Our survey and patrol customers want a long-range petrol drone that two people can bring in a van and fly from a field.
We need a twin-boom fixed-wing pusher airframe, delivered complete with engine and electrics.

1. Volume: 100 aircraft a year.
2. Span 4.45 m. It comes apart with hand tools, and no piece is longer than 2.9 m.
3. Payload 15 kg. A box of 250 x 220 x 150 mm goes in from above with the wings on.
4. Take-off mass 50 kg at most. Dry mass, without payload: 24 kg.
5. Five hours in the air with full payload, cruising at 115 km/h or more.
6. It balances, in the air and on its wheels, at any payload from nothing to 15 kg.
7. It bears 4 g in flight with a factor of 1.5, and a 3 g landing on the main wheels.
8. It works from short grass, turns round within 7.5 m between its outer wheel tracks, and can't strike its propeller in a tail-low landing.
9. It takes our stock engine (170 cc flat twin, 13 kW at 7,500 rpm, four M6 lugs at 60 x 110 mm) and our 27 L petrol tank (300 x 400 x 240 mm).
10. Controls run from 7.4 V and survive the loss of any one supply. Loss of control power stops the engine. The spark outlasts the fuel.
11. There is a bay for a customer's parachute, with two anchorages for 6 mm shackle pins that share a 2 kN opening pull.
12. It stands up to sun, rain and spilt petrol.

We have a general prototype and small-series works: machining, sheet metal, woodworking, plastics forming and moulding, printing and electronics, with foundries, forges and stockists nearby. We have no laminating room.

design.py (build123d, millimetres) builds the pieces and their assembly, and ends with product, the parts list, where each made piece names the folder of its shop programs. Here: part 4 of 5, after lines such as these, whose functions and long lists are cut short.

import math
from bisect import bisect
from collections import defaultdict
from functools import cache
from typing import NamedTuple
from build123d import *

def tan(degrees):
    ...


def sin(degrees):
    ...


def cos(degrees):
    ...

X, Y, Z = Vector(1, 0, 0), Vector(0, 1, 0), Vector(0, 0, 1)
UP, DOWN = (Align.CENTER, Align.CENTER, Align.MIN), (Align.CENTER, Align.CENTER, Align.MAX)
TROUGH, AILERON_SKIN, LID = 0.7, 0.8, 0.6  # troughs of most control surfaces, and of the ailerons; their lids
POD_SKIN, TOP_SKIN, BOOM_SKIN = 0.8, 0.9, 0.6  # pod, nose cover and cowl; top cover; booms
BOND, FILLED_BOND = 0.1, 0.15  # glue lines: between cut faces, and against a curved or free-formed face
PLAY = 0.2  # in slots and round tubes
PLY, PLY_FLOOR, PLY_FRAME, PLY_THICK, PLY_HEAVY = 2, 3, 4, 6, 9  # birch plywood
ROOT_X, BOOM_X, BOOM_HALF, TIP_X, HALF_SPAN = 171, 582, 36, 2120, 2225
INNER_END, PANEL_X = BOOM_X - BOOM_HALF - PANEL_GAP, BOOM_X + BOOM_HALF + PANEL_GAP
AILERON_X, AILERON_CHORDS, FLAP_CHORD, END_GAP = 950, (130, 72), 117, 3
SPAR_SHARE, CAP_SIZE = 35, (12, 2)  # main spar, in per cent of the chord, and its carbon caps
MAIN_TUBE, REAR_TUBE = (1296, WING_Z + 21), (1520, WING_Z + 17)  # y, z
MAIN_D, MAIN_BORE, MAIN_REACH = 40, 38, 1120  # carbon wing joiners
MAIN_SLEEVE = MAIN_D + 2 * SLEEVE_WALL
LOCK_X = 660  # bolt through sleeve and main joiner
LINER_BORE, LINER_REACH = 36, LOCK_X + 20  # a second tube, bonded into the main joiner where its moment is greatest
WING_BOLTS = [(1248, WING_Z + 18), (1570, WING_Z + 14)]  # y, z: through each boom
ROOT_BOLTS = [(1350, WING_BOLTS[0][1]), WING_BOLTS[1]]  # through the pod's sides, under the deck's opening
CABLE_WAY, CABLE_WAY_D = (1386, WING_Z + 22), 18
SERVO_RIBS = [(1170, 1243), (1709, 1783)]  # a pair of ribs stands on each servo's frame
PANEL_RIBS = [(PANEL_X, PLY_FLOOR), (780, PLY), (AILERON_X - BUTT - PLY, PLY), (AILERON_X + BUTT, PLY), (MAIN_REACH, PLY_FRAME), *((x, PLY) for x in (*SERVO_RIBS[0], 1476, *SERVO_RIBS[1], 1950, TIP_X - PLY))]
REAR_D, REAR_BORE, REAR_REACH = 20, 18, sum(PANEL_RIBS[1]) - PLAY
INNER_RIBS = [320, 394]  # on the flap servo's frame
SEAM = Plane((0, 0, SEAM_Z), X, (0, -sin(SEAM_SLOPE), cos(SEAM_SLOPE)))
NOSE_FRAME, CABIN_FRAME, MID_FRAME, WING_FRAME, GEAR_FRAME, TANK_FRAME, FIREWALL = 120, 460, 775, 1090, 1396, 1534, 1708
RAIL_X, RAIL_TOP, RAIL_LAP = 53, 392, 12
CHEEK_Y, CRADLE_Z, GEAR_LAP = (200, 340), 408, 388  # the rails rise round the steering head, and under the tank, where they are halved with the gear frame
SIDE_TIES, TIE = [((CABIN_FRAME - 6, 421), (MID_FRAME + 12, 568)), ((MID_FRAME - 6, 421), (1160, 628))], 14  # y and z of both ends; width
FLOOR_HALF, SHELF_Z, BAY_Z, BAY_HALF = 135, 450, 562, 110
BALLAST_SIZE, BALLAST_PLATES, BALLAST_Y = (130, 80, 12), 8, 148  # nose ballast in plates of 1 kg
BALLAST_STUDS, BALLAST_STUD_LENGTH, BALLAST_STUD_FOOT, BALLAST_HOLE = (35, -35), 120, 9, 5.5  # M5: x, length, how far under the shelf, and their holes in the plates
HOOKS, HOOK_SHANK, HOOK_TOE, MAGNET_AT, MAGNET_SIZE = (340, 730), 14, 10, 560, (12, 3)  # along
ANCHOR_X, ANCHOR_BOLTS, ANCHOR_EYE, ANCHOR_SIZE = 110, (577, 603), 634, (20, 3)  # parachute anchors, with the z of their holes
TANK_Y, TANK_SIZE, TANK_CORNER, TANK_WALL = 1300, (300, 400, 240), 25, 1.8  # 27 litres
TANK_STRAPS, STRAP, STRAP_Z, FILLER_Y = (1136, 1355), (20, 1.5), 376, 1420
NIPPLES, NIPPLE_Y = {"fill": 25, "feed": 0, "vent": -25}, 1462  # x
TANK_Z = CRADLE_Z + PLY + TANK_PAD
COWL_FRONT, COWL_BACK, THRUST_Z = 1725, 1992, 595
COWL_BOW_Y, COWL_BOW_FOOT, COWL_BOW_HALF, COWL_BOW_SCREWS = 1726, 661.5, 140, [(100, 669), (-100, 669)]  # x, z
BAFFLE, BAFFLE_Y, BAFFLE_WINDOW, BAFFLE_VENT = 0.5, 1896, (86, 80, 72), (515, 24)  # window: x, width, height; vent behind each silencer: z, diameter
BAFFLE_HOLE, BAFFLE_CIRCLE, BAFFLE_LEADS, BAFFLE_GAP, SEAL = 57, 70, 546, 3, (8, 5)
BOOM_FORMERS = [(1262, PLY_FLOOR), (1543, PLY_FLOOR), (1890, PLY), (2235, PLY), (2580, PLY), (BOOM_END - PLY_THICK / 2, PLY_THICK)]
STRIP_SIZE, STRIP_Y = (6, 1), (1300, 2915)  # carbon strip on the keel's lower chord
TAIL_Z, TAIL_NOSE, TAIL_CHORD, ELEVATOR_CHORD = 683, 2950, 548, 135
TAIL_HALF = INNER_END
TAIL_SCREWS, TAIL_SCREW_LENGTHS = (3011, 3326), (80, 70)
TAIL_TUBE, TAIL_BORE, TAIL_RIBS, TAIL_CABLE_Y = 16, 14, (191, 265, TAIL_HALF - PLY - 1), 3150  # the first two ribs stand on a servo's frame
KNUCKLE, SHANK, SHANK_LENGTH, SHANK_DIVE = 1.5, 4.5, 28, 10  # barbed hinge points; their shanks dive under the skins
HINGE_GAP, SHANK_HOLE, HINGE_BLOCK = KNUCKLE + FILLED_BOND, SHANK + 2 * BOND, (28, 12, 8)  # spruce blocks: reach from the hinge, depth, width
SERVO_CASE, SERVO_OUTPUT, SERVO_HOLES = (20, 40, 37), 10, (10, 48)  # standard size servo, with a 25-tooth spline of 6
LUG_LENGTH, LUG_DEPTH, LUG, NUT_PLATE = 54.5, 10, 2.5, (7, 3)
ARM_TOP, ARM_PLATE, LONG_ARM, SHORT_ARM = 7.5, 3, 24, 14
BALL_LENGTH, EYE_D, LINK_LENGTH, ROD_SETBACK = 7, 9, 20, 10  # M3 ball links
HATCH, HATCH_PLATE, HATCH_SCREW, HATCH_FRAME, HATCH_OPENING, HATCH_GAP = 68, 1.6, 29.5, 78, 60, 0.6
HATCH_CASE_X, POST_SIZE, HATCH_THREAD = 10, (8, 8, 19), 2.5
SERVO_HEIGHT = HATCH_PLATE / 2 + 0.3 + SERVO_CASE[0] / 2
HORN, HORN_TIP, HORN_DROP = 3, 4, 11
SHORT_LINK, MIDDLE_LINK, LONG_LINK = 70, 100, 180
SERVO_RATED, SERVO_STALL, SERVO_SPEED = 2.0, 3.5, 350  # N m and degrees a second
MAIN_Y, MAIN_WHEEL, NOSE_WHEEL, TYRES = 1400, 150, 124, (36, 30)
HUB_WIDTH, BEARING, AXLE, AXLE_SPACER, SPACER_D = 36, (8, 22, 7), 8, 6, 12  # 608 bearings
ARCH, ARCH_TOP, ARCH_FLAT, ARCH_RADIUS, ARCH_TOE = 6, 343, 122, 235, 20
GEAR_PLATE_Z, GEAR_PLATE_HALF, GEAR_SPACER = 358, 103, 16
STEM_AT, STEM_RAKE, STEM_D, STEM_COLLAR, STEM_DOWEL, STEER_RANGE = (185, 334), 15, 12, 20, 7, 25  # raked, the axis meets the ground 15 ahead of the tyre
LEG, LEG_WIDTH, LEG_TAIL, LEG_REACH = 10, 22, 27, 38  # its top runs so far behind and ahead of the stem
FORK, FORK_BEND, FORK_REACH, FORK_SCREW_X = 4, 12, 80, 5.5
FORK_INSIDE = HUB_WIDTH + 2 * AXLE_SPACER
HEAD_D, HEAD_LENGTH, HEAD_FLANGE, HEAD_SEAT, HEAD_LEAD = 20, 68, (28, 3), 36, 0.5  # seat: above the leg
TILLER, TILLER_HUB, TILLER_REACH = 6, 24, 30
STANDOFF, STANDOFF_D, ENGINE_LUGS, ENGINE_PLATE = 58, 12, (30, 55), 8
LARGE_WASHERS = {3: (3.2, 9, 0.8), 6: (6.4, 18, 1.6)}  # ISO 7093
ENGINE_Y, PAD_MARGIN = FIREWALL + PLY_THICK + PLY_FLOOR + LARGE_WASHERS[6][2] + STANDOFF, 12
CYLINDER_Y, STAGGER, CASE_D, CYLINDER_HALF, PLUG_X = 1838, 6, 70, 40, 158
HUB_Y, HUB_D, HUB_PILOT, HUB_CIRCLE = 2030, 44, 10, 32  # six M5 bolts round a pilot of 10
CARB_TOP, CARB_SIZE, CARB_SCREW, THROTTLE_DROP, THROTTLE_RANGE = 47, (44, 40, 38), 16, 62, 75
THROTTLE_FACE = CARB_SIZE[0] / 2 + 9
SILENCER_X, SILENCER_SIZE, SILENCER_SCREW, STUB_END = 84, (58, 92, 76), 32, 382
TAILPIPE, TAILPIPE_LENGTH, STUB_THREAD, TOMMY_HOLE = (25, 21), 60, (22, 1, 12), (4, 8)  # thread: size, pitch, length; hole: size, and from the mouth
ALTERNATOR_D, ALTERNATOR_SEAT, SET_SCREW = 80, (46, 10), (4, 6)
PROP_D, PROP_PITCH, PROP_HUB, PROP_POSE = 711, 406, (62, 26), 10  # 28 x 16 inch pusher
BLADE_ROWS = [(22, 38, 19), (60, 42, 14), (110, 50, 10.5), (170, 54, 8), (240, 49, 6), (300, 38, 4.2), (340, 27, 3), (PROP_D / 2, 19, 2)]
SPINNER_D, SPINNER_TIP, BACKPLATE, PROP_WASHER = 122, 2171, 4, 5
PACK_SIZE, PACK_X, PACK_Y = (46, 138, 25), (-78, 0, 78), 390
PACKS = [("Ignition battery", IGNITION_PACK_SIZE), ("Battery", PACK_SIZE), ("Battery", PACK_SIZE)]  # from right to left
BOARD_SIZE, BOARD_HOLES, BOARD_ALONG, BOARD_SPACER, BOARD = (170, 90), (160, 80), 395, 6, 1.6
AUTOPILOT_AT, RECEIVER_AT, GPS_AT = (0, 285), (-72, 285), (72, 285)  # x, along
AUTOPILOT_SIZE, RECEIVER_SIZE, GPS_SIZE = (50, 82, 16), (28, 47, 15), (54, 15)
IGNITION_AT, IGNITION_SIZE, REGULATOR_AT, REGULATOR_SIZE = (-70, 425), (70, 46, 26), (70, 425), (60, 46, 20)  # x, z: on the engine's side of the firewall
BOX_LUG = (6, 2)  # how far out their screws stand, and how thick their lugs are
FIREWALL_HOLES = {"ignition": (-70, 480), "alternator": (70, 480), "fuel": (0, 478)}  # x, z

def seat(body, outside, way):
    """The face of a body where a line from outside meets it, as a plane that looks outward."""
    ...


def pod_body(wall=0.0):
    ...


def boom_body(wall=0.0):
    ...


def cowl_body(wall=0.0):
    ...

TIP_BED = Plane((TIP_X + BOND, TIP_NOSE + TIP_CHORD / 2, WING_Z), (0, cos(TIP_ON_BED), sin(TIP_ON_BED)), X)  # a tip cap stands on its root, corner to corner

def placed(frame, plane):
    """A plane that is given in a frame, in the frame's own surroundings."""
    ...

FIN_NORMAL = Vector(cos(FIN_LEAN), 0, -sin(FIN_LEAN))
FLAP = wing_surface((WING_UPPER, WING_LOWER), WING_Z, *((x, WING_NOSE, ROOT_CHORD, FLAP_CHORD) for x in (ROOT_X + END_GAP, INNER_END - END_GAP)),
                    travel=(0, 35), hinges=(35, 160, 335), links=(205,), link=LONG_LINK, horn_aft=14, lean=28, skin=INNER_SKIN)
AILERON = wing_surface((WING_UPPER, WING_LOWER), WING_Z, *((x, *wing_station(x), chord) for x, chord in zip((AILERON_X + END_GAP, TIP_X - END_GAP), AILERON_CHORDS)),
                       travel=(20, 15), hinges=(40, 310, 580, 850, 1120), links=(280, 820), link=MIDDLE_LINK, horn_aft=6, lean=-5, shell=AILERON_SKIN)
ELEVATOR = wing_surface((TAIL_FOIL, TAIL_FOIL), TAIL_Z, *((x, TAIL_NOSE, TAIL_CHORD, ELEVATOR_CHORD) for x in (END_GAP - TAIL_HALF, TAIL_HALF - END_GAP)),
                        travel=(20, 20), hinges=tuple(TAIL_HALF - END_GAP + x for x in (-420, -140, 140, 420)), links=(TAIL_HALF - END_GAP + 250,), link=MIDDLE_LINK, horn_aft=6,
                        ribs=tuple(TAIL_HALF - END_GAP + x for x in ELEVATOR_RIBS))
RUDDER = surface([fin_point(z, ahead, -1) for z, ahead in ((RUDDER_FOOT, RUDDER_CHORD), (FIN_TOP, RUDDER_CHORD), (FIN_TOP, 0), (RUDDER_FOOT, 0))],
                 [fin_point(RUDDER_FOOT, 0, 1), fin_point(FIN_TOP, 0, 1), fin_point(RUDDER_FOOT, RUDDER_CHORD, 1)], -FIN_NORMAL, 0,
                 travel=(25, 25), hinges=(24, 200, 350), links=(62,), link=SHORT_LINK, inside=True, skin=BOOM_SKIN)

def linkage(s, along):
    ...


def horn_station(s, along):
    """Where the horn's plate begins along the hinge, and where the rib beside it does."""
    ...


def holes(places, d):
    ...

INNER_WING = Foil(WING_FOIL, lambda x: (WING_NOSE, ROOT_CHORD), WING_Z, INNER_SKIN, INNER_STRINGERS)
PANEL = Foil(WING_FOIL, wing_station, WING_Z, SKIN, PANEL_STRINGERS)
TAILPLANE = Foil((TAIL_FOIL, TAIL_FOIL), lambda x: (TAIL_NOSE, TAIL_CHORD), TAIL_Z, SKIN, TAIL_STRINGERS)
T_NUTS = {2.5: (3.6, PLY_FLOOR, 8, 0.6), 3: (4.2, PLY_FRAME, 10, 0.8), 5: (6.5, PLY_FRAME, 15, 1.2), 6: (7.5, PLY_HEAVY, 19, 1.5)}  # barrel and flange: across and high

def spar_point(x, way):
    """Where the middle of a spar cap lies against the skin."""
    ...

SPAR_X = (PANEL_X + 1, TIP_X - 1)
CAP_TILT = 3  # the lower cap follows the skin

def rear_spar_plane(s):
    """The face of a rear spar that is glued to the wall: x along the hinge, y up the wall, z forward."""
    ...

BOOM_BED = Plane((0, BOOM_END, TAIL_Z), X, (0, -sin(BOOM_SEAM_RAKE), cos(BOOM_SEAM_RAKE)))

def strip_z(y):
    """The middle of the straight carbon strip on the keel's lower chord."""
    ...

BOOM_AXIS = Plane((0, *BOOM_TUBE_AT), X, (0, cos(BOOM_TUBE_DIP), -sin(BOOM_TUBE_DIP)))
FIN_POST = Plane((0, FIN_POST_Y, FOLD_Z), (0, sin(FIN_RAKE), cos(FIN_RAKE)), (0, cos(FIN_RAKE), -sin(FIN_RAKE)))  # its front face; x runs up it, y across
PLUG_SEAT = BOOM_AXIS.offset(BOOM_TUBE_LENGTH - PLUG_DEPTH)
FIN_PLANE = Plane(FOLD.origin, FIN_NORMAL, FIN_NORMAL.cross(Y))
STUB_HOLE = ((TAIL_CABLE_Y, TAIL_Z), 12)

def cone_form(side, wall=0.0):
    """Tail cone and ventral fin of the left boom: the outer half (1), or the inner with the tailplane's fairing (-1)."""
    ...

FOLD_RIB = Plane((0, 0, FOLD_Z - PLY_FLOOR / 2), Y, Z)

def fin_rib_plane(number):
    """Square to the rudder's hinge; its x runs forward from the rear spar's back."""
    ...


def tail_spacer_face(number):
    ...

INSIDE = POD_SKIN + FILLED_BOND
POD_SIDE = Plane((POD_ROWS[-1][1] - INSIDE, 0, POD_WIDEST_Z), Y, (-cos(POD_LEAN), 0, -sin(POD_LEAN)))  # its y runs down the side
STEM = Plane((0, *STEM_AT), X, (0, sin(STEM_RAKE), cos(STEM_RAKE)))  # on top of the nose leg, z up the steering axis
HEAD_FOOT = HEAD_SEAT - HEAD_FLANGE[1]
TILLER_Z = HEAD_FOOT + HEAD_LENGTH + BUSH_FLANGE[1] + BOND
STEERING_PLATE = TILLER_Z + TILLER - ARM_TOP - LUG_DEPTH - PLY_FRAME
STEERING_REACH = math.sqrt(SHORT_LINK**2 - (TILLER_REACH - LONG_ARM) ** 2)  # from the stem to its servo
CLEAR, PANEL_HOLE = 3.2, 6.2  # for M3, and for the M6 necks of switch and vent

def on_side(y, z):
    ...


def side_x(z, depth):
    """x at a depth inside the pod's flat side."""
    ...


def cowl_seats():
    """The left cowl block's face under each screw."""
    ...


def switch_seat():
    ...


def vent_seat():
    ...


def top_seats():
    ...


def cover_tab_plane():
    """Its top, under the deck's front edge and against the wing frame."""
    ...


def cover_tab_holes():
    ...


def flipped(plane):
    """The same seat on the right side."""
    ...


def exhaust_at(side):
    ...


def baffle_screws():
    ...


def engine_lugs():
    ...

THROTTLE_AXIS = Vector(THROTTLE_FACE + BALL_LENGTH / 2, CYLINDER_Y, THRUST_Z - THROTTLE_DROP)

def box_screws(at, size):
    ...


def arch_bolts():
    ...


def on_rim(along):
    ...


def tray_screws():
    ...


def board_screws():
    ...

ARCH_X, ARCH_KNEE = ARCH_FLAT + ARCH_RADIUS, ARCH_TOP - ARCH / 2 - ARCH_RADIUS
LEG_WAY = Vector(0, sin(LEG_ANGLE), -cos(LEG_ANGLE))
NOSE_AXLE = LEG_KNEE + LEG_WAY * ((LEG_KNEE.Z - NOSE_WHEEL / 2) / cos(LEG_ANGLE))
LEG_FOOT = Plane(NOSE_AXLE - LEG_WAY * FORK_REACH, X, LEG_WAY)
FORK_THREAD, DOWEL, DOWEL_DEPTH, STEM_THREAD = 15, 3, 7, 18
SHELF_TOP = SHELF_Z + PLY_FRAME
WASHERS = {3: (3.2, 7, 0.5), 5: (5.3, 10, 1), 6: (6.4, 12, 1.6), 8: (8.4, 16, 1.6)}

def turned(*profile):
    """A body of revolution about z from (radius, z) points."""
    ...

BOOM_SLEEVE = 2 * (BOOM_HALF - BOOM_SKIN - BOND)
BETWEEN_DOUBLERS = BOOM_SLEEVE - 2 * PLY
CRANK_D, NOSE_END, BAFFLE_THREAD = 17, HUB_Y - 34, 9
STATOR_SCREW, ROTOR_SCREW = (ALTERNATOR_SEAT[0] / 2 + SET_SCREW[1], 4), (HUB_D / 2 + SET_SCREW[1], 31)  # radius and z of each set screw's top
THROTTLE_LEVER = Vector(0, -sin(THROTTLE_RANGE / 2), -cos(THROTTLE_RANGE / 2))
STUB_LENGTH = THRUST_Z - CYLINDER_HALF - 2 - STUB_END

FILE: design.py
def make_silencer():
    """Its flange lies on z = 0; its stub ends in a collar and a thread."""
    with BuildPart() as silencer:
        Box(*SILENCER_SIZE, align=DOWN)
        fillet(silencer.edges().filter_by(Axis.Y), 16)
        Cylinder(STUB_THREAD[0] / 2, STUB_LENGTH, align=DOWN)
        with Locations((0, 0, STUB_THREAD[2] - STUB_LENGTH)):
            Cylinder(TAILPIPE[0] / 2, 3, align=UP)
        Cylinder(9, STUB_LENGTH, align=DOWN, mode=Mode.SUBTRACT)
        with Locations((0, SILENCER_SCREW), (0, -SILENCER_SCREW)):
            Hole(5.3 / 2)
    return silencer.part


def prop_holes():
    Hole(HUB_PILOT / 2 + 0.05)
    with PolarLocations(HUB_CIRCLE / 2, 6):
        Hole(5.2 / 2)


def make_propeller():
    """It turns about z, and its hub stands on z = 0."""
    with BuildPart() as propeller:
        for radius, chord, thick in BLADE_ROWS:
            angle = min(math.degrees(math.atan(PROP_PITCH / (2 * math.pi * radius))), 30, radius / 2.2)
            with BuildSketch(Plane((radius, 0, PROP_HUB[1] / 2), (0, cos(angle), -sin(angle)), X)):
                with BuildLine():
                    Bezier((chord / 2, 0), (chord / 2, -0.7 * thick), (0, -0.9 * thick), (-chord / 2, 0))
                    Bezier((-chord / 2, 0), (-chord / 4, 0.5 * thick), (chord / 2, 0.55 * thick), (chord / 2, 0))
                make_face()
        loft()
        add(propeller.part.rotate(Axis.Z, 180))
        Cylinder(PROP_HUB[0] / 2, PROP_HUB[1], align=UP)
        prop_holes()
    return propeller.part


def make_prop_washer():
    with BuildPart() as washer:
        Cylinder(HUB_D / 2 + 1, PROP_WASHER, align=UP)
        prop_holes()
    return washer.part


def make_spinner_backplate():
    with BuildPart() as plate:
        add(turned((0, 0), (SPINNER_D / 2, 0), (SPINNER_D / 2, 2), (SPINNER_D / 2 - 1.6, 2), (SPINNER_D / 2 - 1.6, BACKPLATE), (0, BACKPLATE)))
        prop_holes()
    return plate.part


SPINNER_SEAT = SPINNER_TIP - HUB_Y - 5

def make_spinner():
    radius, length = SPINNER_D / 2, SPINNER_TIP - HUB_Y
    with BuildPart() as spinner:
        with BuildSketch(Plane.XZ):
            with BuildLine():
                outside = Spline((radius, 2), (0.93 * radius, 0.3 * length), (0.64 * radius, 0.62 * length), (6, length), tangents=((0, 1), (-0.6, 0.8)))
                inside = Spline((radius - 1.3, 2), (0.93 * radius - 1.3, 0.3 * length), (0.64 * radius - 1.5, 0.62 * length), (10.5, length - 9), tangents=((0, 1), (-0.58, 0.8)))
                Polyline(outside @ 1, (4.5, length), (4.5, SPINNER_SEAT), (2.65, SPINNER_SEAT), (2.65, length - 9), inside @ 1)
                Line(outside @ 0, inside @ 0)
            make_face()
        revolve(axis=Axis.Z)
        with BuildSketch(Plane.YZ):
            RectangleRounded(46, 2 * (BACKPLATE + PROP_HUB[1] + 3), 9)
        extrude(amount=SPINNER_D, both=True, mode=Mode.SUBTRACT)
    return spinner.part


def make_tank():
    """It stands on z = 0, with its three nipples on top; the cap is opened only to clean it."""
    nipples = [(x, NIPPLE_Y - TANK_Y, TANK_SIZE[2] - 1) for x in NIPPLES.values()]
    with BuildPart() as tank:
        Box(*TANK_SIZE, align=UP)
        fillet(tank.edges(), TANK_CORNER)
        with Locations((0, FILLER_Y - TANK_Y, TANK_SIZE[2] - 1)):
            Cylinder(30, 23, align=UP)
        with Locations(*nipples):
            Cylinder(2, 14, align=UP)
        with BuildPart(mode=Mode.SUBTRACT) as room:
            with Locations((0, 0, TANK_WALL)):
                Box(*(size - 2 * TANK_WALL for size in TANK_SIZE), align=UP)
            fillet(room.edges(), TANK_CORNER - TANK_WALL)
        with Locations(*nipples):
            Cylinder(1.25, 30, mode=Mode.SUBTRACT)
    return tank.part


def strap(loop):
    with BuildPart() as part:
        with BuildSketch(Plane.XZ):
            add(loop)
            offset(amount=STRAP[1])
            add(loop, mode=Mode.SUBTRACT)
        extrude(amount=STRAP[0] / 2, both=True)
    return part.part


def make_tank_strap():
    """Round the tank and through both rails."""
    half, top, low = TANK_SIZE[0] / 2, TANK_SIZE[2], STRAP_Z + 3 - TANK_Z - BOND
    side = [(RAIL_X + PLY_FRAME + 2, low), (half, -1), (half, top)]
    with BuildSketch() as loop:
        Polygon(*side, *((-x, z) for x, z in side[::-1]), align=None)
        fillet([v for v in loop.vertices() if abs(v.X) > half - 1], TANK_CORNER)
    return strap(loop.sketch)


def make_pack_strap(size):
    with BuildSketch() as loop:
        with Locations((0, -PLY_FRAME)):
            Rectangle(size[0], size[2] + PLY_FRAME, align=(Align.CENTER, Align.MIN))
    return strap(loop.sketch)


def cased(size, radius):
    with BuildPart() as case:
        Box(*size, align=UP)
        fillet(case.edges().filter_by(Axis.Z), radius)
        chamfer(case.edges().group_by(Axis.Z)[-1], 1)
    return case.part


def make_battery(size):
    return cased(size, 3)


def make_autopilot():
    return cased(AUTOPILOT_SIZE, 6)


def make_receiver():
    return cased(RECEIVER_SIZE, 2)


def make_gps():
    return turned((0, 0), (GPS_SIZE[0] / 2, 0), (GPS_SIZE[0] / 2, GPS_SIZE[1] - 5), (GPS_SIZE[0] / 2 - 6, GPS_SIZE[1]), (0, GPS_SIZE[1]))


def make_lugged_box(size):
    with BuildPart() as box:
        add(cased(size, 3))
        with BuildSketch():
            SlotCenterToCenter(size[0] + 2 * BOX_LUG[0], 2 * BOX_LUG[0])
            holes(box_screws((0, 0), size), CLEAR)
        extrude(amount=BOX_LUG[1])
    return box.part


def make_toggle_switch():
    """Its shoulder lies on z = 0."""
    with BuildPart() as switch:
        add(turned((0, -1), (4, -1), (4, 0), (3, 0), (3, 8), (1.35, 8), (1.65, 16.5), (0.9, 17.7), (0, 17.7)))
        with Locations((0, 0, -1)):
            Box(13, 8, 11, align=DOWN)
            Box(10, 0.8, 16, align=DOWN)
    return switch.part


VENT_LENGTH = 14


def make_vent_fitting():
    """Its flange stands on z = 0; neck and barb point down."""
    return turned((1.25, -VENT_LENGTH), (1.7, -VENT_LENGTH), (2.2, -10), (1.8, -10), (1.8, -5), (3, -5), (3, 0), (5, 0), (4.5, 1.2), (1.25, 1.2))


def make_panel_nut():
    with BuildPart() as nut:
        with BuildSketch():
            RegularPolygon(4, 6, major_radius=False)
            Circle(3, mode=Mode.SUBTRACT)
        extrude(amount=2)
    return nut.part


# ================================================================ Layout and order of assembly
FRAME = "airframe"
places, bodies = defaultdict(list), defaultdict(list)
joins, joints, loops, drives, cables, groups = [], [], [], [], [], []


def listed(v):
    return [round(c, 4) for c in v]


class Hand(NamedTuple):
    """Carries what is laid out for the left side to its place: x is multiplied by sign, then shifted."""
    name: str = "left"
    sign: int = 1
    shift: float = 0

    def way(self, v):
        return Vector(self.sign * v.X, v.Y, v.Z)

    def at(self, point):
        return self.way(Vector(point)) + X * self.shift

    def axis(self, v):
        return self.way(v) * self.sign

    def plane(self, plane, flip="x", thick=0):
        """On the right, a piece is turned about the axis that keeps it alike, and a flat one is turned over."""
        origin, x, z = self.at(plane.origin), self.way(plane.x_dir), self.way(plane.z_dir)
        if self.sign > 0:
            return Plane(origin, x, z)
        return Plane(origin + z * thick, x, -z) if thick else Plane(origin, -x if flip == "x" else x, z)


LEFT, RIGHT = Hand(), Hand("right", -1)
SIDES = (LEFT, RIGHT)


class Build:
    """A group of pieces, and the steps that put it together."""

    def __init__(self, name, hand=LEFT, body=FRAME):
        self.name, self.hand, self.body, self.steps = name, hand, body, []

    def on(self, hand):
        other = Build(self.name, hand, self.body)
        other.steps = self.steps
        return other

    def copy(self, name, plane, body=None, **how):
        places[name].append(self.hand.plane(plane, **how).location)
        bodies[body or self.body].append(f"{name}-{len(places[name])}")
        return bodies[body or self.body][-1]

    def step(self, copies, way, travel, onward=()):
        """onward: further moves, for what has to find its way out of a closed room."""
        moves = [listed(self.hand.way(move)) for move in (way.normalized() * travel, *onward)]
        words = {"path": moves} if onward else {"from": listed(self.hand.way(way)), "travel": travel}
        self.steps.append({"put": copies, **(words if self.steps else {})})

    def put(self, name, plane=Plane.XY, way=None, travel=150, to=(), by="glue", onward=(), **how):
        """Brings one copy in along a way (its own z, if none is given), and joins it to others."""
        copy = self.copy(name, plane, **how)
        self.step([copy], way or plane.z_dir, travel, onward)
        join(copy, to, by)
        return copy

    def tie(self, name, plane, load, through):
        """A strap is threaded through the plywood, bonded there so that it stays when it is undone, and closed round its load."""
        copy = self.copy(name, plane)
        self.steps.append({"put": [copy], "in_place": "tied"})
        join(copy, [load], "tie")  # it closes by a buckle or by hook and loop
        join(copy, through)

    def screws(self, name, planes, washer=None, travel=None, **how):
        travel = travel or float(name.split("x")[-1]) + 10
        for plane in planes:
            if washer:
                self.put(f"Washer M{washer}", plane, travel=travel, **how)
            self.put(name, plane.offset(WASHERS[washer][2] if washer else 0), travel=travel, **how)

    def bolts(self, name, planes, grip):
        """M3 screws right through thin plywood, each with a lock nut."""
        for plane in planes:
            self.screws(name, [plane])
            self.put("Lock nut M3", Plane(plane.offset(-grip).origin, plane.x_dir, -plane.z_dir), travel=40)

    def screw_block(self, face, way, skin):
        """A plywood block with an M3 T-nut, bonded inside a skin."""
        back = face.offset(-INSIDE - PLY_FRAME)
        block = self.put("Screw block", back, way, 60, [skin])
        self.put("T-nut M3", facing(back.origin, -face.z_dir), travel=20, to=[block])

    def take(self, group, way, travel=150, onward=()):
        groups.append({"group": group.name, "steps": group.steps})
        self.step(["@" + group.name], way, travel, onward)


def join(copy, others, by="glue"):
    joins.extend([copy, other, by] for other in others)


def hinge(name, on, hand, at, axis, span=None):
    joints.append({"name": name, "type": "hinge", "on": on, "moves": name, "at": listed(hand.at(at)), "axis": listed(hand.axis(axis)), **({"range": list(span)} if span else {})})


def facing(point, way):
    return Plane(point, z_dir=way)


def rib_plane(x):
    return Plane.YZ.offset(x)


def frame_plane(y, thick):
    return Plane.XZ.offset(-y - thick)


def level(z):
    return Plane.XY.offset(z)


def on_seam(x, along, height):
    return Plane(SEAM.from_local_coords((x, along, height)), X, SEAM.z_dir)


def on_stem(x, aft, height):
    return Plane(STEM.from_local_coords((x, aft, height)), X, STEM.z_dir)


class Link(NamedTuple):
    """A servo and its pushrod to the horn of a joint; axis points to the side that the balls are screwed from."""
    name: str
    joint: str
    hand: Hand
    case: Plane
    arm: Vector
    horn: Vector

    @property
    def axis(self):
        return self.case.z_dir

    @property
    def crank(self):
        return self.arm - self.case.origin - self.axis * (ARM_TOP + BALL_LENGTH / 2)

    def ratio(self, pivot):
        """Torque at the joint for each unit at the servo."""
        rod = self.horn - self.arm
        return abs((self.horn - pivot).cross(rod).dot(self.axis) / self.crank.cross(rod).dot(self.axis))


def fit_servo(build, link, way, plywood=None):
    """In plywood it is screwed to two nut plates, and on a hatch into the posts."""
    arm, rod, hand = f"{link.name} arm", f"{link.name} rod", link.hand
    servo = [build.copy("Servo", link.case), build.copy("Long servo arm" if link.crank.length > SHORT_ARM + 1 else "Short servo arm", Plane(link.case.origin, link.crank, link.axis), arm, flip="y")]
    build.step(servo, way, 60)
    lugs = [facing(link.case.from_local_coords((x * SERVO_HOLES[0] / 2, y * SERVO_HOLES[1] / 2 - SERVO_OUTPUT, LUG - LUG_DEPTH)), link.axis) for x in (1, -1) for y in (1, -1)]
    if plywood:
        for y in (1, -1):
            back = link.case.from_local_coords((0, y * SERVO_HOLES[1] / 2 - SERVO_OUTPUT, -LUG_DEPTH - PLY_FRAME))
            build.put("Servo nut plate", Plane(back, link.case.x_dir, -link.axis), travel=40, to=[plywood])
        build.screws("Screw M3x10", lugs)
    else:
        build.screws("Tapping screw 2.9x9.5", lugs)
    hinge(arm, FRAME, hand, link.arm - link.crank, link.axis)
    hinge(rod, arm, hand, link.arm, link.axis)
    loops.append({"between": [rod, link.joint], "at": listed(hand.at(link.horn)), "axis": listed(hand.axis(link.axis))})
    return servo


def fit_pushrod(build, link, way, travel=30, onward=()):
    rod, toward = Build(f"{link.name} pushrod", link.hand, f"{link.name} rod"), (link.horn - link.arm).normalized()
    rod.put(f"Pushrod M3x{round((link.horn - link.arm).length) - 2 * ROD_SETBACK}", facing(link.horn - toward * ROD_SETBACK, toward))
    for ball, inward, body in ((link.arm, toward, f"{link.name} arm"), (link.horn, -toward, link.joint)):
        eye = Plane(ball, inward, link.axis)
        rod.step([rod.copy("Ball link", eye, flip="y"), rod.copy("Link ball", eye, body)], -inward, 20)
    build.take(rod, way, travel, onward)
    build.screws("Screw M3x10", [facing(link.horn + link.axis * BALL_LENGTH / 2, link.axis)], body=link.joint, onward=onward)


def connect(build, link, **how):
    build.screws("Screw M3x10", [facing(link.arm + link.axis * BALL_LENGTH / 2, link.axis)], body=f"{link.name} arm", **how)


def servo_drive(joint, servos, ratio):
    drives.append({"joint": joint, "by": servos[0], "rated": round(SERVO_RATED * ratio * len(servos), 1), "peak": round(SERVO_STALL * ratio * len(servos), 1), "speed": round(SERVO_SPEED / ratio)})


def hatch_plane(s, along):
    return placed(s.frame, linkage(s, along).hatch)


def hatch_corners(plate, height):
    return [plate.from_local_coords((x * HATCH_SCREW, y * HATCH_SCREW, height)) for x in (1, -1) for y in (1, -1)]


def fit_hatch_frames(build, s, skin):
    frames = []
    for along in s.links:
        plate = hatch_plane(s, along)
        frames.append(build.put("Hatch frame", plate.offset(HATCH_PLATE / 2), travel=60, to=[skin], flip="y"))
        for corner in hatch_corners(plate, HATCH_PLATE / 2 + PLY_FLOOR):
            build.put("T-nut M2.5", facing(corner, plate.z_dir), travel=20, to=frames[-1:])
    return frames


def fit_stringers(build, foil, way, start, end, to, bays=()):
    """bays: x of the two ribs on each servo's frame."""
    strips = []
    for share in foil.shares(way):
        marks = [start, *(x for first, second in bays for x in (first - 2, second + PLY + 2) if share in foil.stringers[2]), end]
        for low, high in zip(marks[::2], marks[1::2]):
            (root, inward), (tip, _) = (foil.under_skin(x, share, way) for x in (low + 0.5, high - 0.5))
            along = (tip - root).normalized()
            strips.append(build.put(f"Stringer {math.floor(high - low - 1)}", Plane(root, along, inward - along * inward.dot(along)), Z, 100, to, flip="y"))
    return strips


def fit_blocks(build, s, name, way, to):
    return [build.put(name, placed(s.frame, rib_plane(along - HINGE_BLOCK[2] / 2)), way, 40, [to], thick=HINGE_BLOCK[2]) for along in s.hinges]


def fit_surface(build, s, kind, trough_name, blocks, hands):
    """Screws the servo hatches in, bonds the surface's hinge points into their blocks, and hooks up the pushrods.
    The rudder has no blocks waiting: it gets them with its spar, and both go into the open fin together."""
    name = kind.lower() if s is ELEVATOR else f"{build.hand.name} {kind.lower()}"
    links, servos, hatches = [], [], []
    for hand in hands:
        for along in s.links:
            plate, points = hatch_plane(s, along), linkage(s, along)
            case = Plane(plate.from_local_coords((HATCH_CASE_X, SERVO_OUTPUT, SERVO_HEIGHT)), -plate.z_dir, plate.x_dir)
            links.append(Link(f"{name} servo {len(links) + 1}", name, hand, case, *map(s.frame.from_local_coords, (points.arm, points.horn))))
            hatches.append((Build(f"{links[-1].name} hatch", hand), plate))
            hatches[-1][0].put("Fin hatch" if s.inside else "Servo hatch", plate, flip="y")
            servos.append(fit_servo(hatches[-1][0], links[-1], plate.z_dir))

    def close_hatches():
        for group, plate in hatches:
            build.on(group.hand).take(group, -plate.z_dir, 60)
            build.on(group.hand).screws("Button screw M2.5x6", [facing(corner, -plate.z_dir) for corner in hatch_corners(plate, -HATCH_PLATE / 2)])

    moving = Build(name, build.hand, name)
    shell, ribs = moving.put(trough_name, s.frame), []
    lift, slide = (3.5, [-s.frame.y_dir * 60]) if s.inside else (60, ())  # a rudder horn's foot slides aft through the slot before it is lifted into place
    for link, along in zip(links, s.links * len(hands)):
        number = f" {s.links.index(along) + 1}" if len(s.links) > 1 else ""
        horn_at, rib_at = (placed(s.frame, rib_plane(x)) for x in horn_station(s, along))
        ribs.append(moving.on(link.hand).put(f"{kind} rib{number}", rib_at, s.frame.z_dir, 40, [shell], thick=PLY))
        moving.on(link.hand).put(f"{kind} horn{number}", horn_at, -s.frame.z_dir, lift, [ribs[-1]], onward=slide, thick=HORN)
    ribs += [moving.put(f"{kind} rib", placed(s.frame, rib_plane(along - PLY / 2)), s.frame.z_dir, 40, [shell]) for along in s.ribs]
    own_blocks = fit_blocks(moving, s, f"{kind} moving block", s.frame.z_dir, shell)
    moving.put(f"{kind} lid", s.frame.offset(-LID), travel=40, to=[shell, *ribs, *own_blocks], thick=LID)
    forks = []
    for along, block in zip(s.hinges, own_blocks):
        fixed, turning = (placed(s.frame, s.shank(along, way)) for way in (-1, 1))
        forks.append(moving.copy("Fixed hinge leaf", fixed, FRAME))
        eye = moving.copy("Moving hinge leaf", turning)
        moving.step([forks[-1], eye], -turning.z_dir, SHANK_LENGTH + 10)
        join(eye, [block])
    for link in links:
        fit_pushrod(moving.on(link.hand), link, link.axis)
    spar = None
    if s.inside:
        group = Build(f"{name} spar", build.hand)
        spar = group.put("Fin spar", placed(s.frame, rear_spar_plane(s)), thick=PLY_FRAME)
        blocks = fit_blocks(group, s, f"{kind} fixed block", -s.frame.y_dir, spar)
        moving.take(group, fixed.z_dir, SHANK_LENGTH + 2, [s.frame.z_dir * 80])
        build.take(moving, X, 150)
        close_hatches()
    else:
        close_hatches()
        build.take(moving, -fixed.z_dir, SHANK_LENGTH + 2, [s.frame.y_dir * (s.link + 120)])
    for fork, block in zip(forks, blocks):
        join(fork, [block])
    for link in links:
        connect(build.on(link.hand), link)

    pivot = s.frame.from_local_coords((0, 0, -KNUCKLE))
    hinge(name, FRAME, build.hand, pivot + s.frame.x_dir * s.corners[1].X / 2, s.frame.x_dir, (-s.travel[1], s.travel[0]))
    servo_drive(name, servos, min(link.ratio(pivot) for link in links))
    return spar, blocks


def inner_wing(hand):
    build = Build(f"{hand.name} inner wing", hand)
    span = (ROOT_X + PLY_FRAME, INNER_END - PLY_FRAME)
    lower = build.put("Inner wing lower skin")
    tape = build.put("Inner nose tape", to=[lower])
    frames = fit_hatch_frames(build, FLAP, lower)
    fit_stringers(build, INNER_WING, -1, *span, [lower], [INNER_RIBS])
    ribs = []
    for x, inward, bolts in zip((ROOT_X, span[1]), (X, -X), (WING_BOLTS, ROOT_BOLTS) if hand.shift else (ROOT_BOLTS, WING_BOLTS)):
        ribs.append(build.put("Inner wing end rib", rib_plane(x), Z, to=[lower]))
        for y, z in bolts:
            build.put("T-nut M5", facing((x + PLY_FRAME * (inward.X > 0), y, z), inward), travel=15, to=ribs[-1:])
    ribs += [build.put("Inner wing rib", rib_plane(x), Z, to=[lower, *frames]) for x in INNER_RIBS]
    for name, (y, z) in (("Inner main sleeve", MAIN_TUBE), ("Inner rear sleeve", REAR_TUBE)):
        build.put(name, facing((ROOT_X, y, z), X), travel=450, to=ribs)
    spar = build.put("Flap spar", placed(FLAP.frame, rear_spar_plane(FLAP)), Z, to=[lower, *ribs])
    blocks = fit_blocks(build, FLAP, "Flap fixed block", Z - Y, spar)
    strips = fit_stringers(build, INNER_WING, 1, *span, ribs[2:])
    build.put("Inner wing upper skin", to=[lower, tape, spar, *ribs, *blocks, *strips])
    fit_surface(build, FLAP, "Flap", "Flap trough", blocks, [hand])
    return build


def spar_cap_plane(way):
    root, tip = (spar_point(x, way) - Z * way * CAP_SIZE[1] / 2 for x in SPAR_X)
    along = (tip - root).normalized()
    return Plane(root, along, along.cross(Y + Z * tan(CAP_TILT) * (way < 0)))


def outer_panel(hand):
    build, side = Build(f"{hand.name} outer panel", hand), hand.name.capitalize()
    lower = build.put(f"{side} lower skin")
    root = build.put(f"{side} lower root skin", way=-Z, to=[lower])
    tape = build.put(f"{side} nose tape", to=[lower, root])
    frames = fit_hatch_frames(build, AILERON, lower)
    span = (sum(PANEL_RIBS[0]), PANEL_RIBS[-1][0])
    fit_stringers(build, PANEL, -1, *span, [lower], SERVO_RIBS)
    foot = build.put("Spar cap", spar_cap_plane(-1), to=[lower, root], flip="y")
    line = spar_cap_plane(1)
    along = Vector(line.x_dir.X, line.x_dir.Y).normalized()
    web = build.put("Spar web", Plane((line.origin.X, line.origin.Y, 0), along, along.cross(Z)).offset(-PLY / 2), Z, to=[foot], thick=PLY)
    ribs = [build.put(f"Wing rib {k + 1}", rib_plane(x), Z, to=[web, root if x < AILERON_X else lower], thick=thick) for k, (x, thick) in enumerate(PANEL_RIBS)]
    for frame, pair in zip(frames, SERVO_RIBS):
        join(frame, [rib for rib, (x, _) in zip(ribs, PANEL_RIBS) if x in pair])
    build.put("Panel main sleeve", Plane((PANEL_X, *MAIN_TUBE), Y, X), -X, 600, ribs[:5])
    build.put("Panel rear sleeve", Plane((PANEL_X, *REAR_TUBE), Y, X), -X, 400, ribs[:2])
    build.put("Joiner stop", facing((sum(PANEL_RIBS[1]), *REAR_TUBE), X), travel=40, to=ribs[1:2])
    head = build.put("Spar cap", line, to=[web], flip="y")
    spar = build.put("Aileron spar", placed(AILERON.frame, rear_spar_plane(AILERON)), Z, to=[lower, *ribs[3:-1]], thick=PLY)
    blocks = fit_blocks(build, AILERON, "Aileron fixed block", Z - Y, spar)
    strips = fit_stringers(build, PANEL, 1, *span, ribs[4:5])
    upper = build.put(f"{side} upper skin", to=[lower, tape, head, spar, *ribs[3:], *blocks, *strips])
    build.put(f"{side} upper root skin", to=[root, upper, tape, head, *ribs[:3], *strips])
    spigot = build.put("Tip spigot", rib_plane(TIP_X), to=ribs[-1:], thick=PLY)
    build.put(f"{side} tip cap", TIP_BED, to=[spigot])
    fit_surface(build, AILERON, "Aileron", f"{side} aileron trough", blocks, [hand])
    return build


def boom(hand):
    """hand lies in the boom's middle plane; the tube itself is the same on both sides."""
    build, side = Build(f"{hand.name} boom", hand), hand.name.capitalize()
    backbone = build.put("Boom tube", BOOM_AXIS)
    plug_end = build.put("Boom plug", PLUG_SEAT, travel=40, to=[backbone])
    keel = build.put("Boom keel", rib_plane(-PLY / 2), X, to=[backbone], thick=PLY)
    spine = build.put("Boom spine", rib_plane(-PLY / 2), Z, to=[backbone], thick=PLY)
    post = build.put("Fin post", FIN_POST, FIN_POST.x_dir, to=[keel, plug_end], thick=PLY_FLOOR)
    front, back = (Vector(PLY / 2 + BOND, y, strip_z(y)) for y in STRIP_Y)
    build.put("Boom strip", Plane(front, back - front, X), travel=30, to=[keel], thick=STRIP_SIZE[1])
    sleeves = [build.put(name, facing((-BOOM_SLEEVE / 2, y, z), X), to=[keel]) for name, (y, z) in (("Boom main sleeve", MAIN_TUBE), ("Boom rear sleeve", REAR_TUBE))]
    for y, z in WING_BOLTS:
        build.put("Bolt sleeve", facing((-BETWEEN_DOUBLERS / 2, y, z), X), to=[keel])
    for k, y in enumerate(TAIL_SCREWS):
        build.put(f"Tail spacer {k + 1}", facing((TAIL_HALF - BOOM_X, y, TAIL_Z), X), to=[keel])
    halves, backing = [], {}
    for flank in (Hand(each.name, each.sign, hand.shift) for each in SIDES):
        formers = [build.on(flank).put(f"Boom former {k + 1}", frame_plane(y, thick), X, to=[keel, backbone], thick=thick) for k, (y, thick) in enumerate(BOOM_FORMERS)]
        doubler = build.on(flank).put("Boom doubler", rib_plane(BETWEEN_DOUBLERS / 2), to=[*sleeves, *formers[:2]], thick=PLY)
        halves.append(build.on(flank).put(f"{flank.name.capitalize()} boom half", BOOM_BED, X, to=[keel, spine, doubler, *formers, *halves]))
        build.on(flank).put("Wing grommet", seat(boom_body(), (100, *CABLE_WAY), -X).offset(FILLED_BOND), travel=20, to=halves[-1:])
        backing[flank.sign * hand.sign] = [formers[-1], keel]
    ribs = [build.put(name, FOLD_RIB, way, to=[under], thick=PLY_FLOOR) for name, way, under in (("Fin nose rib", Z - Y, spine), ("Fin root rib", Z + Y, keel))]
    inner_cone = build.put(f"{side} inner tail cone", way=-X, to=backing[-1])
    build.put("Grommet", seat(cone_form(-1), (-100, *STUB_HOLE[0]), X).offset(FILLED_BOND), travel=20, to=[inner_cone])
    outer_cone = build.put(f"{side} outer tail cone", way=X, to=[*ribs, post, *backing[1], inner_cone])
    inner = build.put(f"{side} inner fin skin", FIN_PLANE, -X, to=[*ribs, post, inner_cone])
    fit_hatch_frames(build, RUDDER, inner)
    spar, blocks = fit_surface(build, RUDDER, "Rudder", f"{side} rudder trough", None, [hand])
    join(inner, [spar, *blocks])
    ribs += [build.put(f"Fin rib {number}", fin_rib_plane(number), FIN_NORMAL, to=[inner, post, spar], thick=PLY) for number in (1, 2)]
    build.put(f"{side} outer fin skin", FIN_PLANE, X, to=[*ribs, post, spar, inner, outer_cone])
    return build


def tailplane():
    build = Build("tailplane")
    lower, ribs = build.put("Tailplane lower skin"), []
    tape, span = build.put("Tail nose tape", to=[lower]), (-TAIL_RIBS[2] - PLY, TAIL_RIBS[2] + PLY)
    fit_stringers(build, TAILPLANE, -1, *span, [lower], [(-TAIL_RIBS[1] - PLY, -TAIL_RIBS[0] - PLY), TAIL_RIBS[:2]])
    ribs.append(build.put("Tailplane rib", rib_plane(-PLY / 2), Z, to=[lower]))
    for hand in SIDES:
        frames = fit_hatch_frames(build.on(hand), ELEVATOR, lower)
        ribs += [build.on(hand).put("Tailplane servo rib", rib_plane(x), Z, to=[lower, *frames], thick=PLY) for x in TAIL_RIBS[:2]]
        ribs.append(build.on(hand).put("Tailplane rib", rib_plane(TAIL_RIBS[2]), Z, to=[lower], thick=PLY))
    spar = build.put("Elevator spar", placed(ELEVATOR.frame, rear_spar_plane(ELEVATOR)), Z, to=[lower, *ribs])
    blocks = fit_blocks(build, ELEVATOR, "Elevator fixed block", Z - Y, spar)
    for y in TAIL_SCREWS:
        rod = build.put("Tailplane tube", Plane((0, y, TAIL_Z)), X, 2 * TAIL_HALF + 50, ribs)
        for hand in SIDES:
            build.on(hand).put("Tail insert", facing((TAIL_HALF, y, TAIL_Z), X), travel=50, to=[rod])
    strips = fit_stringers(build, TAILPLANE, 1, *span, ribs[:3])
    build.put("Tailplane upper skin", to=[lower, tape, spar, *ribs, *blocks, *strips])
    fit_surface(build, ELEVATOR, "Elevator", "Elevator trough", blocks, SIDES)
    return build


def wheel(name, kind, hand, centre, carrier):
    build = Build(name, hand, name)
    build.step([build.copy(f"{kind} wheel hub", facing(centre, X)), build.copy(f"{kind} tyre", facing(centre, X))], X, 50)
    hub = bodies[name][0]
    for way in (X, -X):
        seat_at = facing(centre + way * (HUB_WIDTH / 2 - BEARING[2]), way)
        rings = [build.copy("Bearing outer ring", seat_at), build.copy("Bearing inner ring", seat_at, carrier)]
        build.step(rings, way, 30)
        join(rings[0], [hub], "press")
        if way == X:
            build.put("Hub spacer", facing(seat_at.origin, -X), travel=50, body=carrier)
    hinge(name, carrier, LEFT, hand.at(centre), X)
    return build


def main_gear():
    build = Build("main gear")
    build.put("Main gear arch")
    for hand in SIDES:
        side, face = build.on(hand), Vector(ARCH_X + ARCH / 2, MAIN_Y, MAIN_WHEEL / 2)
        side.put("Axle spacer", facing(face, X), travel=20)
        side.take(wheel(f"{hand.name} wheel", "Main", hand, face + X * (AXLE_SPACER + HUB_WIDTH / 2), FRAME), X, 60)
        side.put("Axle spacer", facing(face + X * (AXLE_SPACER + HUB_WIDTH), X), travel=20)
        side.screws("Screw M8x65", [facing(face + X * FORK_INSIDE, X)])
        side.put("Lock nut M8", facing(face - X * ARCH, -X), travel=30)
    return build


def nose_gear():
    build = Build("nose gear", body="steering")
    leg = build.put("Nose leg")
    build.put("Dowel 3x14", on_stem(0, STEM_DOWEL, -DOWEL_DEPTH), travel=30, to=[leg], by="press")
    build.put("Steering stem", STEM)
    build.screws("Screw M6x25", [facing(STEM.offset(-LEG).origin, -STEM.z_dir)], washer=6)
    build.put("Nose fork", LEG_FOOT, travel=40)
    build.screws("Screw M5x16", [facing(LEG_FOOT.from_local_coords((x, 0, FORK)), LEG_WAY) for x in (FORK_SCREW_X, -FORK_SCREW_X)])
    build.take(wheel("nose wheel", "Nose", LEFT, NOSE_AXLE, "steering"), LEG_WAY, 120)
    for way in (X, -X):
        build.put("Axle spacer", facing(NOSE_AXLE + way * HUB_WIDTH / 2, way), LEG_WAY, 90)
    build.screws("Screw M8x70", [facing(NOSE_AXLE + X * (FORK_INSIDE / 2 + FORK), X)])
    build.put("Lock nut M8", facing(NOSE_AXLE - X * (FORK_INSIDE / 2 + FORK), -X), travel=30)
    return build


THROTTLE = Link("throttle servo", "throttle", LEFT, Plane((THROTTLE_FACE - ARM_TOP, THROTTLE_AXIS.Y - LONG_LINK, THROTTLE_AXIS.Z), -Z, X),
                THROTTLE_AXIS + THROTTLE_LEVER * SHORT_ARM - Y * LONG_LINK, THROTTLE_AXIS + THROTTLE_LEVER * SHORT_ARM)
STEERING_BALL_Z = TILLER_Z + TILLER + BALL_LENGTH / 2
STEERING = Link("steering servo", "steering", LEFT, on_stem(0, STEERING_REACH, STEERING_PLATE + PLY_FRAME + LUG_DEPTH),
                on_stem(LONG_ARM, STEERING_REACH, STEERING_BALL_Z).origin, on_stem(TILLER_REACH, 0, STEERING_BALL_Z).origin)

def firewall():
    build = Build("firewall")
    wall = build.put("Firewall", frame_plane(FIREWALL, PLY_THICK))
    build.put("Engine pad", frame_plane(FIREWALL + PLY_THICK, PLY_FLOOR), Y, 30, [wall])
    for x, z in engine_lugs():
        build.put("T-nut M6", facing((x, FIREWALL, z), -Y), travel=20, to=[wall])
    for x, z in FIREWALL_HOLES.values():
        build.put("Grommet", facing((x, FIREWALL + PLY_THICK, z), Y), travel=20, to=[wall])
    for name, at, size in (("Ignition box", IGNITION_AT, IGNITION_SIZE), ("Regulator", REGULATOR_AT, REGULATOR_SIZE)):
        build.put(name, Plane((at[0], FIREWALL + PLY_THICK, at[1]), X, Y), travel=40)
        build.bolts("Screw M3x16", [facing((x, FIREWALL + PLY_THICK + BOX_LUG[1], z), Y) for x, z in box_screws(at, size)], PLY_THICK + BOX_LUG[1])
    floor = build.put("Parachute bay floor", level(BAY_Z), -Y, to=[wall])
    bracket = build.put("Throttle bracket", rib_plane(THROTTLE.case.origin.X - LUG_DEPTH - PLY_FRAME), -Y, 200, [wall, floor])
    servo_drive("throttle", [fit_servo(build, THROTTLE, X, bracket)], THROTTLE.ratio(THROTTLE_AXIS))
    return build, wall, floor


def steering_head():
    build = Build("steering head")
    head = build.put("Steering head", STEM.offset(HEAD_FOOT))
    plates = [build.put(name, STEM.offset(up), travel=80, to=[head]) for name, up in (("Bush plate", HEAD_SEAT), ("Steering plate", STEERING_PLATE))]
    for end in (facing(STEM.offset(HEAD_FOOT).origin, -STEM.z_dir), STEM.offset(HEAD_FOOT + HEAD_LENGTH)):
        build.put("Steering bush", end, travel=20, to=[head], by="press")
    servo_drive("steering", [fit_servo(build, STEERING, STEM.z_dir, plates[1])], STEERING.ratio(STEM.origin))
    return build, plates


def pod(build):
    """The plywood frame, the skins that are bonded over it, and last the tank, which slides in from the cabin."""
    rails = [build.put("Keel rail", rib_plane(RAIL_X), thick=PLY_FRAME)]
    head, head_plates = steering_head()
    build.take(head, -X, 30)
    rails.append(build.on(RIGHT).put("Keel rail", rib_plane(RAIL_X), thick=PLY_FRAME))
    for rail in rails:
        join(rail, head_plates)
    plate = build.put("Gear plate", level(GEAR_PLATE_Z), -Z, to=rails)
    for x, y in arch_bolts():
        build.put("T-nut M6", Plane((x, y, GEAR_PLATE_Z + PLY_HEAVY)), travel=30, to=[plate])
    gear_frame = build.put("Gear frame", frame_plane(GEAR_FRAME, PLY_THICK), Z, to=[*rails, plate])
    stations = {"Nose": NOSE_FRAME, "Cabin": CABIN_FRAME, "Mid": MID_FRAME, "Wing": WING_FRAME, "Tank": TANK_FRAME}
    frames = [build.put(f"{name} frame", frame_plane(y, PLY_FRAME), Z, to=rails) for name, y in stations.items()]
    tape = build.put("Keel tape", way=-Z, travel=40, to=frames[1:])
    for x in (ANCHOR_X, -ANCHOR_X):
        back = TANK_FRAME + PLY_FRAME + ANCHOR_SIZE[1]
        build.put("Anchor plate", Plane((x, back, 0), X, -Y), Y, 30)
        for z in ANCHOR_BOLTS:
            build.screws("Screw M5x16", [facing((x, back, z), Y)])
            build.put("Washer M5", facing((x, TANK_FRAME, z), -Y), travel=20)
            build.put("Lock nut M5", facing((x, TANK_FRAME - WASHERS[5][2], z), -Y), travel=20)
    for hand, rail in zip(SIDES, rails):
        bearer = build.on(hand).put("Tank bearer", Plane((RAIL_X + PLY_FRAME / 2, TANK_Y, CRADLE_Z)), travel=400, to=[rail, gear_frame])
        build.on(hand).put("Tank pad", Plane((RAIL_X + PLY_FRAME / 2, TANK_Y, CRADLE_Z + PLY)), travel=400, to=[bearer])
    rear, wall, bay = firewall()
    build.take(rear, Y, 250)
    join(wall, rails)
    join(bay, frames[-1:])
    ribs, blocks = [], []
    for side in map(build.on, SIDES):
        ribs.append(side.put("Root rib", POD_SIDE, X, to=[wall, gear_frame, *frames[-2:]], thick=PLY_FRAME))
        for k, (start, end) in enumerate(SIDE_TIES):
            along = POD_SIDE.from_local_coords(on_side(*start)) - POD_SIDE.from_local_coords(on_side(*end))
            side.put(f"Side tie {k + 1}", POD_SIDE.offset(PLY_FRAME + BOND), -along, along.length + 30, [*frames[k + 1 : k + 3], *ribs[-1:] * k], thick=PLY_FLOOR)
        blocks.append(side.put("Cowl block", POD_SIDE, Y, 60, [wall], thick=PLY_FRAME))
        for face in cowl_seats():
            side.put("T-nut M3", facing(face.offset(-PLY_FRAME).origin, -face.z_dir), travel=20, to=blocks[-1:])
            side.put("Cowl pad", face, travel=20, to=blocks[-1:], flip="y")
    build.put("Cabin floor", level(RAIL_TOP), travel=400, to=rails)
    shelf = build.put("Nose shelf", level(SHELF_Z), to=[*frames[:2], *rails])
    for x in BALLAST_STUDS:
        build.put("T-nut M5", facing((x, BALLAST_Y, SHELF_Z), -Z), travel=20, to=[shelf])
        build.put("Ballast stud", Plane((x, BALLAST_Y, SHELF_Z - BALLAST_STUD_FOOT + BALLAST_STUD_LENGTH)), travel=30)
        build.put("Lock nut M5", facing((x, BALLAST_Y, SHELF_Z - T_NUTS[5][3]), -Z), travel=20)
    for x, (name, _) in zip(PACK_X, PACKS):
        pack = build.put(name, Plane((x, PACK_Y, SHELF_TOP)))
        build.tie(f"{name} strap", Plane((x, PACK_Y, SHELF_TOP)), pack, [shelf])
    coaming = build.put("Coaming", SEAM.offset(-PLY_FRAME), -Y * 0.1 + SEAM.z_dir, 300, frames[:4])
    for x, along in tray_screws():
        build.put("T-nut M3", facing(on_seam(x, along, -PLY_FRAME).origin, -SEAM.z_dir), travel=20, to=[coaming])
    magnets = [build.put("Magnet", on_seam(x, along, -MAGNET_SIZE[1]), travel=20, to=[coaming]) for x, along in on_rim(MAGNET_AT)]
    hulls = []
    for hand, *own in zip(SIDES, rails, ribs, blocks):
        hulls.append(build.on(hand).put(f"{hand.name.capitalize()} hull", SEAM, X, travel=250, to=[wall, coaming, tape, gear_frame, *own, *frames, *hulls]))
    switch = switch_seat()
    build.put("Toggle switch", switch.offset(-POD_SKIN - 0.02), -switch.z_dir, 50, onward=[Z * 300])
    build.put("Panel nut", switch.offset(FILLED_BOND), travel=30)
    for name, face in (("Vent fitting", vent_seat()), ("Fuelling valve", flipped(vent_seat()))):
        build.put(name, face.offset(FILLED_BOND), travel=30)
        build.put("Panel nut", facing(face.offset(-POD_SKIN - 0.02).origin, -face.z_dir), travel=20, onward=[Z * 400])
    deck = Build("deck")
    skin = deck.put("Deck", SEAM)
    for face in top_seats():
        deck.screw_block(face, -face.z_dir, skin)
    under = cover_tab_plane().offset(-PLY_FRAME)
    tab = deck.put("Cover tab", under, -under.z_dir, 60, [skin, frames[3]])
    for at in cover_tab_holes():
        deck.put("T-nut M3", facing(under.from_local_coords(at), -under.z_dir), travel=20, to=[tab])
    for hand in SIDES:
        deck.on(hand).put("Wing grommet", seat(pod_body(), (300, *CABLE_WAY), -X).offset(FILLED_BOND), travel=20, to=[skin])
    build.take(deck, SEAM.z_dir, 200)
    join(skin, [*hulls, *ribs, wall, *frames[-2:]])
    tank = build.put("Fuel tank", Plane((0, TANK_Y, TANK_Z)), -Y, TANK_SIZE[1] + 120, onward=[Z * 400])
    for y in TANK_STRAPS:
        build.tie("Tank strap", Plane((0, y, TANK_Z)), tank, rails)
    return magnets


def landing_gear(build):
    for x, y in arch_bolts():
        build.put("Gear spacer", Plane((x, y, ARCH_TOP)), -Z, 40)
    build.take(main_gear(), -Z, 60)
    build.screws("Screw M6x30", [facing((x, y, ARCH_TOP - ARCH), -Z) for x, y in arch_bolts()], washer=6)
    build.take(nose_gear(), -STEM.z_dir, 200)
    past_coaming = [Z * 40, Y * 45, Z * 250]
    build.put("Tiller", STEM.offset(TILLER_Z), travel=30, body="steering", onward=past_coaming)
    build.screws("Screw M3x25", [facing(on_stem(0, TILLER_HUB / 2, TILLER_Z + TILLER / 2).origin, STEM.y_dir)], body="steering", onward=[Z * 30, *past_coaming])
    fit_pushrod(build, STEERING, STEM.z_dir, onward=past_coaming)
    connect(build, STEERING)
    hinge("steering", FRAME, LEFT, STEM.offset(HEAD_SEAT).origin, STEM.z_dir, (-STEER_RANGE, STEER_RANGE))


def fit_cowl(build):
    """It slides on from behind; six screws hold its front, the baffle's seal its rear, and the tailpipes go in through its floor."""
    cowl = Build("cowl")
    skin = cowl.put("Cowl")
    cowl.put("Cowl liner", way=-Y, travel=200, to=[skin])
    bow = cowl.put("Cowl bow", frame_plane(COWL_BOW_Y, PLY_FRAME), travel=40, to=[skin])
    for x, z in COWL_BOW_SCREWS:
        cowl.put("T-nut M3", facing((x, COWL_BOW_Y + PLY_FRAME, z), Y), Y, 6, [bow], onward=[-Z * 40, -Y * 60])
        cowl.put("Cowl spacer", facing((x, COWL_BOW_Y, z), -Y), travel=20, to=[bow])
    build.take(cowl, Y, 400)
    build.screws("Screw M3x25", [facing((x, FIREWALL, z), -Y) for x, z in COWL_BOW_SCREWS], washer=3, travel=90, onward=[Z * 200])
    for side in map(build.on, SIDES):
        for face in cowl_seats():
            outside = seat(cowl_body(), face.origin + face.z_dir * 30, -face.z_dir)
            side.put("Large washer M3", outside.offset(0.02), face.z_dir, 20)
            side.screws("Button screw M3x12", [facing(outside.origin + face.z_dir * (LARGE_WASHERS[3][2] + PLAY), face.z_dir)])
    for way in (1, -1):
        build.put("Tailpipe", Plane((*exhaust_at(way), STUB_END + STUB_THREAD[2] - TAILPIPE_LENGTH)), -Z, 60)


def power_plant(build):
    hub = Plane((0, HUB_Y, THRUST_Z), (cos(PROP_POSE), 0, sin(PROP_POSE)), Y)
    for x, z in engine_lugs():
        build.put("Large washer M6", facing((x, ENGINE_Y - STANDOFF - LARGE_WASHERS[6][2], z), Y), travel=60)
        build.put("Engine standoff", facing((x, ENGINE_Y - STANDOFF, z), Y), travel=60)
    engine = [build.copy("Engine", Plane.XY), build.copy("Crankshaft", hub, "propeller")]
    build.step(engine, Y, 100)
    build.screws("Screw M6x80", [facing((x, ENGINE_Y + ENGINE_PLATE, z), Y) for x, z in engine_lugs()], washer=6)
    carb = Plane((0, CYLINDER_Y, THROTTLE_AXIS.Z))
    build.step([build.copy("Carburettor", carb), build.copy("Throttle", carb, "throttle")], -Z, 60)
    build.screws("Screw M5x50", [facing((way * CARB_SCREW, CYLINDER_Y + way * (2 - CARB_SCREW), THRUST_Z - CARB_TOP - CARB_SIZE[2]), -Z) for way in (1, -1)])
    fit_pushrod(build, THROTTLE, Y, 250)
    connect(build, THROTTLE, travel=86, onward=[Z * 120, -X * 40, Z * 200])
    for side in (1, -1):
        flange = Vector(*exhaust_at(side), THRUST_Z - CYLINDER_HALF - 2)
        build.put("Silencer", Plane(flange), -Z, 60)
        build.screws("Screw M5x90", [facing(flange + Y * y - Z * SILENCER_SIZE[2], -Z) for y in (SILENCER_SCREW, -SILENCER_SCREW)])
    baffle = build.put("Cooling baffle", frame_plane(BAFFLE_Y, BAFFLE), Y, 250)
    build.screws("Button screw M3x8", [facing((x, BAFFLE_Y + BAFFLE, z), Y) for x, z in baffle_screws()], washer=3)
    build.put("Baffle seal", frame_plane(BAFFLE_Y + BAFFLE, SEAL[1]), Y, 250, [baffle])
    build.put("Grommet", facing((0, BAFFLE_Y + BAFFLE, BAFFLE_LEADS), Y), travel=20, to=[baffle])
    ring = Plane((0, NOSE_END - ALTERNATOR_SEAT[1], THRUST_Z), Z, Y)
    build.step([build.copy("Alternator stator", ring), build.copy("Alternator rotor", ring, "propeller")], Y, 120)
    for (radius, along), body in ((STATOR_SCREW, FRAME), (ROTOR_SCREW, "propeller")):
        build.screws("Set screw M4x6", [facing(ring.from_local_coords((radius, 0, along)), Z)], body=body)
    fit_cowl(build)
    for name, height in (("Spinner backplate", 0), ("Propeller", BACKPLATE), ("Propeller washer", BACKPLATE + PROP_HUB[1])):
        build.put(name, hub.offset(height), travel=80, body="propeller")
    clamp = BACKPLATE + PROP_HUB[1] + PROP_WASHER
    build.screws("Screw M5x50", [facing(hub.from_local_coords((HUB_CIRCLE / 2 * cos(turn), HUB_CIRCLE / 2 * sin(turn), clamp)), Y) for turn in range(0, 360, 60)], body="propeller")
    build.put("Spinner", hub, body="propeller")
    build.screws("Screw M5x100", [hub.offset(SPINNER_SEAT)], body="propeller")
    hinge("throttle", FRAME, LEFT, THROTTLE_AXIS, X, (0, THROTTLE_RANGE))
    hinge("propeller", FRAME, LEFT, hub.origin, Y)
    drives.append({"joint": "propeller", "by": engine, "rated": 16, "peak": 19, "speed": 7500 * 6})


BOARD_SEAT = on_seam(0, BOARD_ALONG, PLY_FLOOR + BOARD_SPACER)


def avionics(build):
    group = Build("avionics")
    tray = group.put("Avionics tray", SEAM)
    for x, y in board_screws():
        group.put("Board spacer", on_seam(x, BOARD_ALONG + y, PLY_FLOOR), travel=20)
    group.put("Power board", BOARD_SEAT, travel=40)
    group.bolts("Screw M3x16", [on_seam(x, BOARD_ALONG + y, PLY_FLOOR + BOARD_SPACER + BOARD) for x, y in board_screws()], PLY_FLOOR + BOARD_SPACER + BOARD)
    for name, at in (("Autopilot", AUTOPILOT_AT), ("Receiver", RECEIVER_AT), ("Satellite antenna", GPS_AT)):
        group.put(name, on_seam(*at, PLY_FLOOR), travel=40, to=[tray])
    build.take(group, SEAM.z_dir, 200)
    build.screws("Button screw M3x8", [on_seam(x, along, PLY_FLOOR) for x, along in tray_screws()])


def rigging(build):
    """Wings, booms and tail go on in the field. Once fitted, the main joiner stays locked in the left panel, which lines up the right panel's bolt."""
    main = Build("main joiner")
    outside = main.put("Main joiner", Plane((0, *MAIN_TUBE)))
    main.put("Joiner liner", Plane((0, *MAIN_TUBE)), X, MAIN_REACH + LINER_REACH + 20, to=[outside])
    build.take(main, X, MAIN_REACH + 300)
    build.put("Rear joiner", Plane((0, *REAR_TUBE)), X, REAR_REACH + 300)
    for hand, shift in zip(SIDES, (0, -ROOT_X - INNER_END)):
        side = build.on(hand)
        side.take(inner_wing(Hand(hand.name, 1, shift)), X, MAIN_REACH)
        side.screws("Screw M5x16", [facing((side_x(z + 5, PLY_FRAME), y, z), -X) for y, z in ROOT_BOLTS], washer=5, travel=70, onward=[Z * 200])
        side.take(boom(Hand(hand.name, hand.sign, hand.sign * BOOM_X)), X, MAIN_REACH)
        side.screws("Screw M5x80", [facing((BOOM_X + BOOM_SLEEVE / 2, y, z), X) for y, z in WING_BOLTS], washer=5)
        if hand is LEFT:
            build.take(tailplane(), -X, 300)
        for k, length in enumerate(TAIL_SCREW_LENGTHS):
            side.screws(f"Screw M5x{length}", [facing((BOOM_X + tail_spacer_face(k + 1), TAIL_SCREWS[k], TAIL_Z), X)], washer=5)
        side.take(outer_panel(hand), X, MAIN_REACH - BOOM_X)
        side.screws("Screw M5x12", [facing((LOCK_X, MAIN_TUBE[0], MAIN_TUBE[1] - MAIN_SLEEVE / 2), -Z)], travel=50)
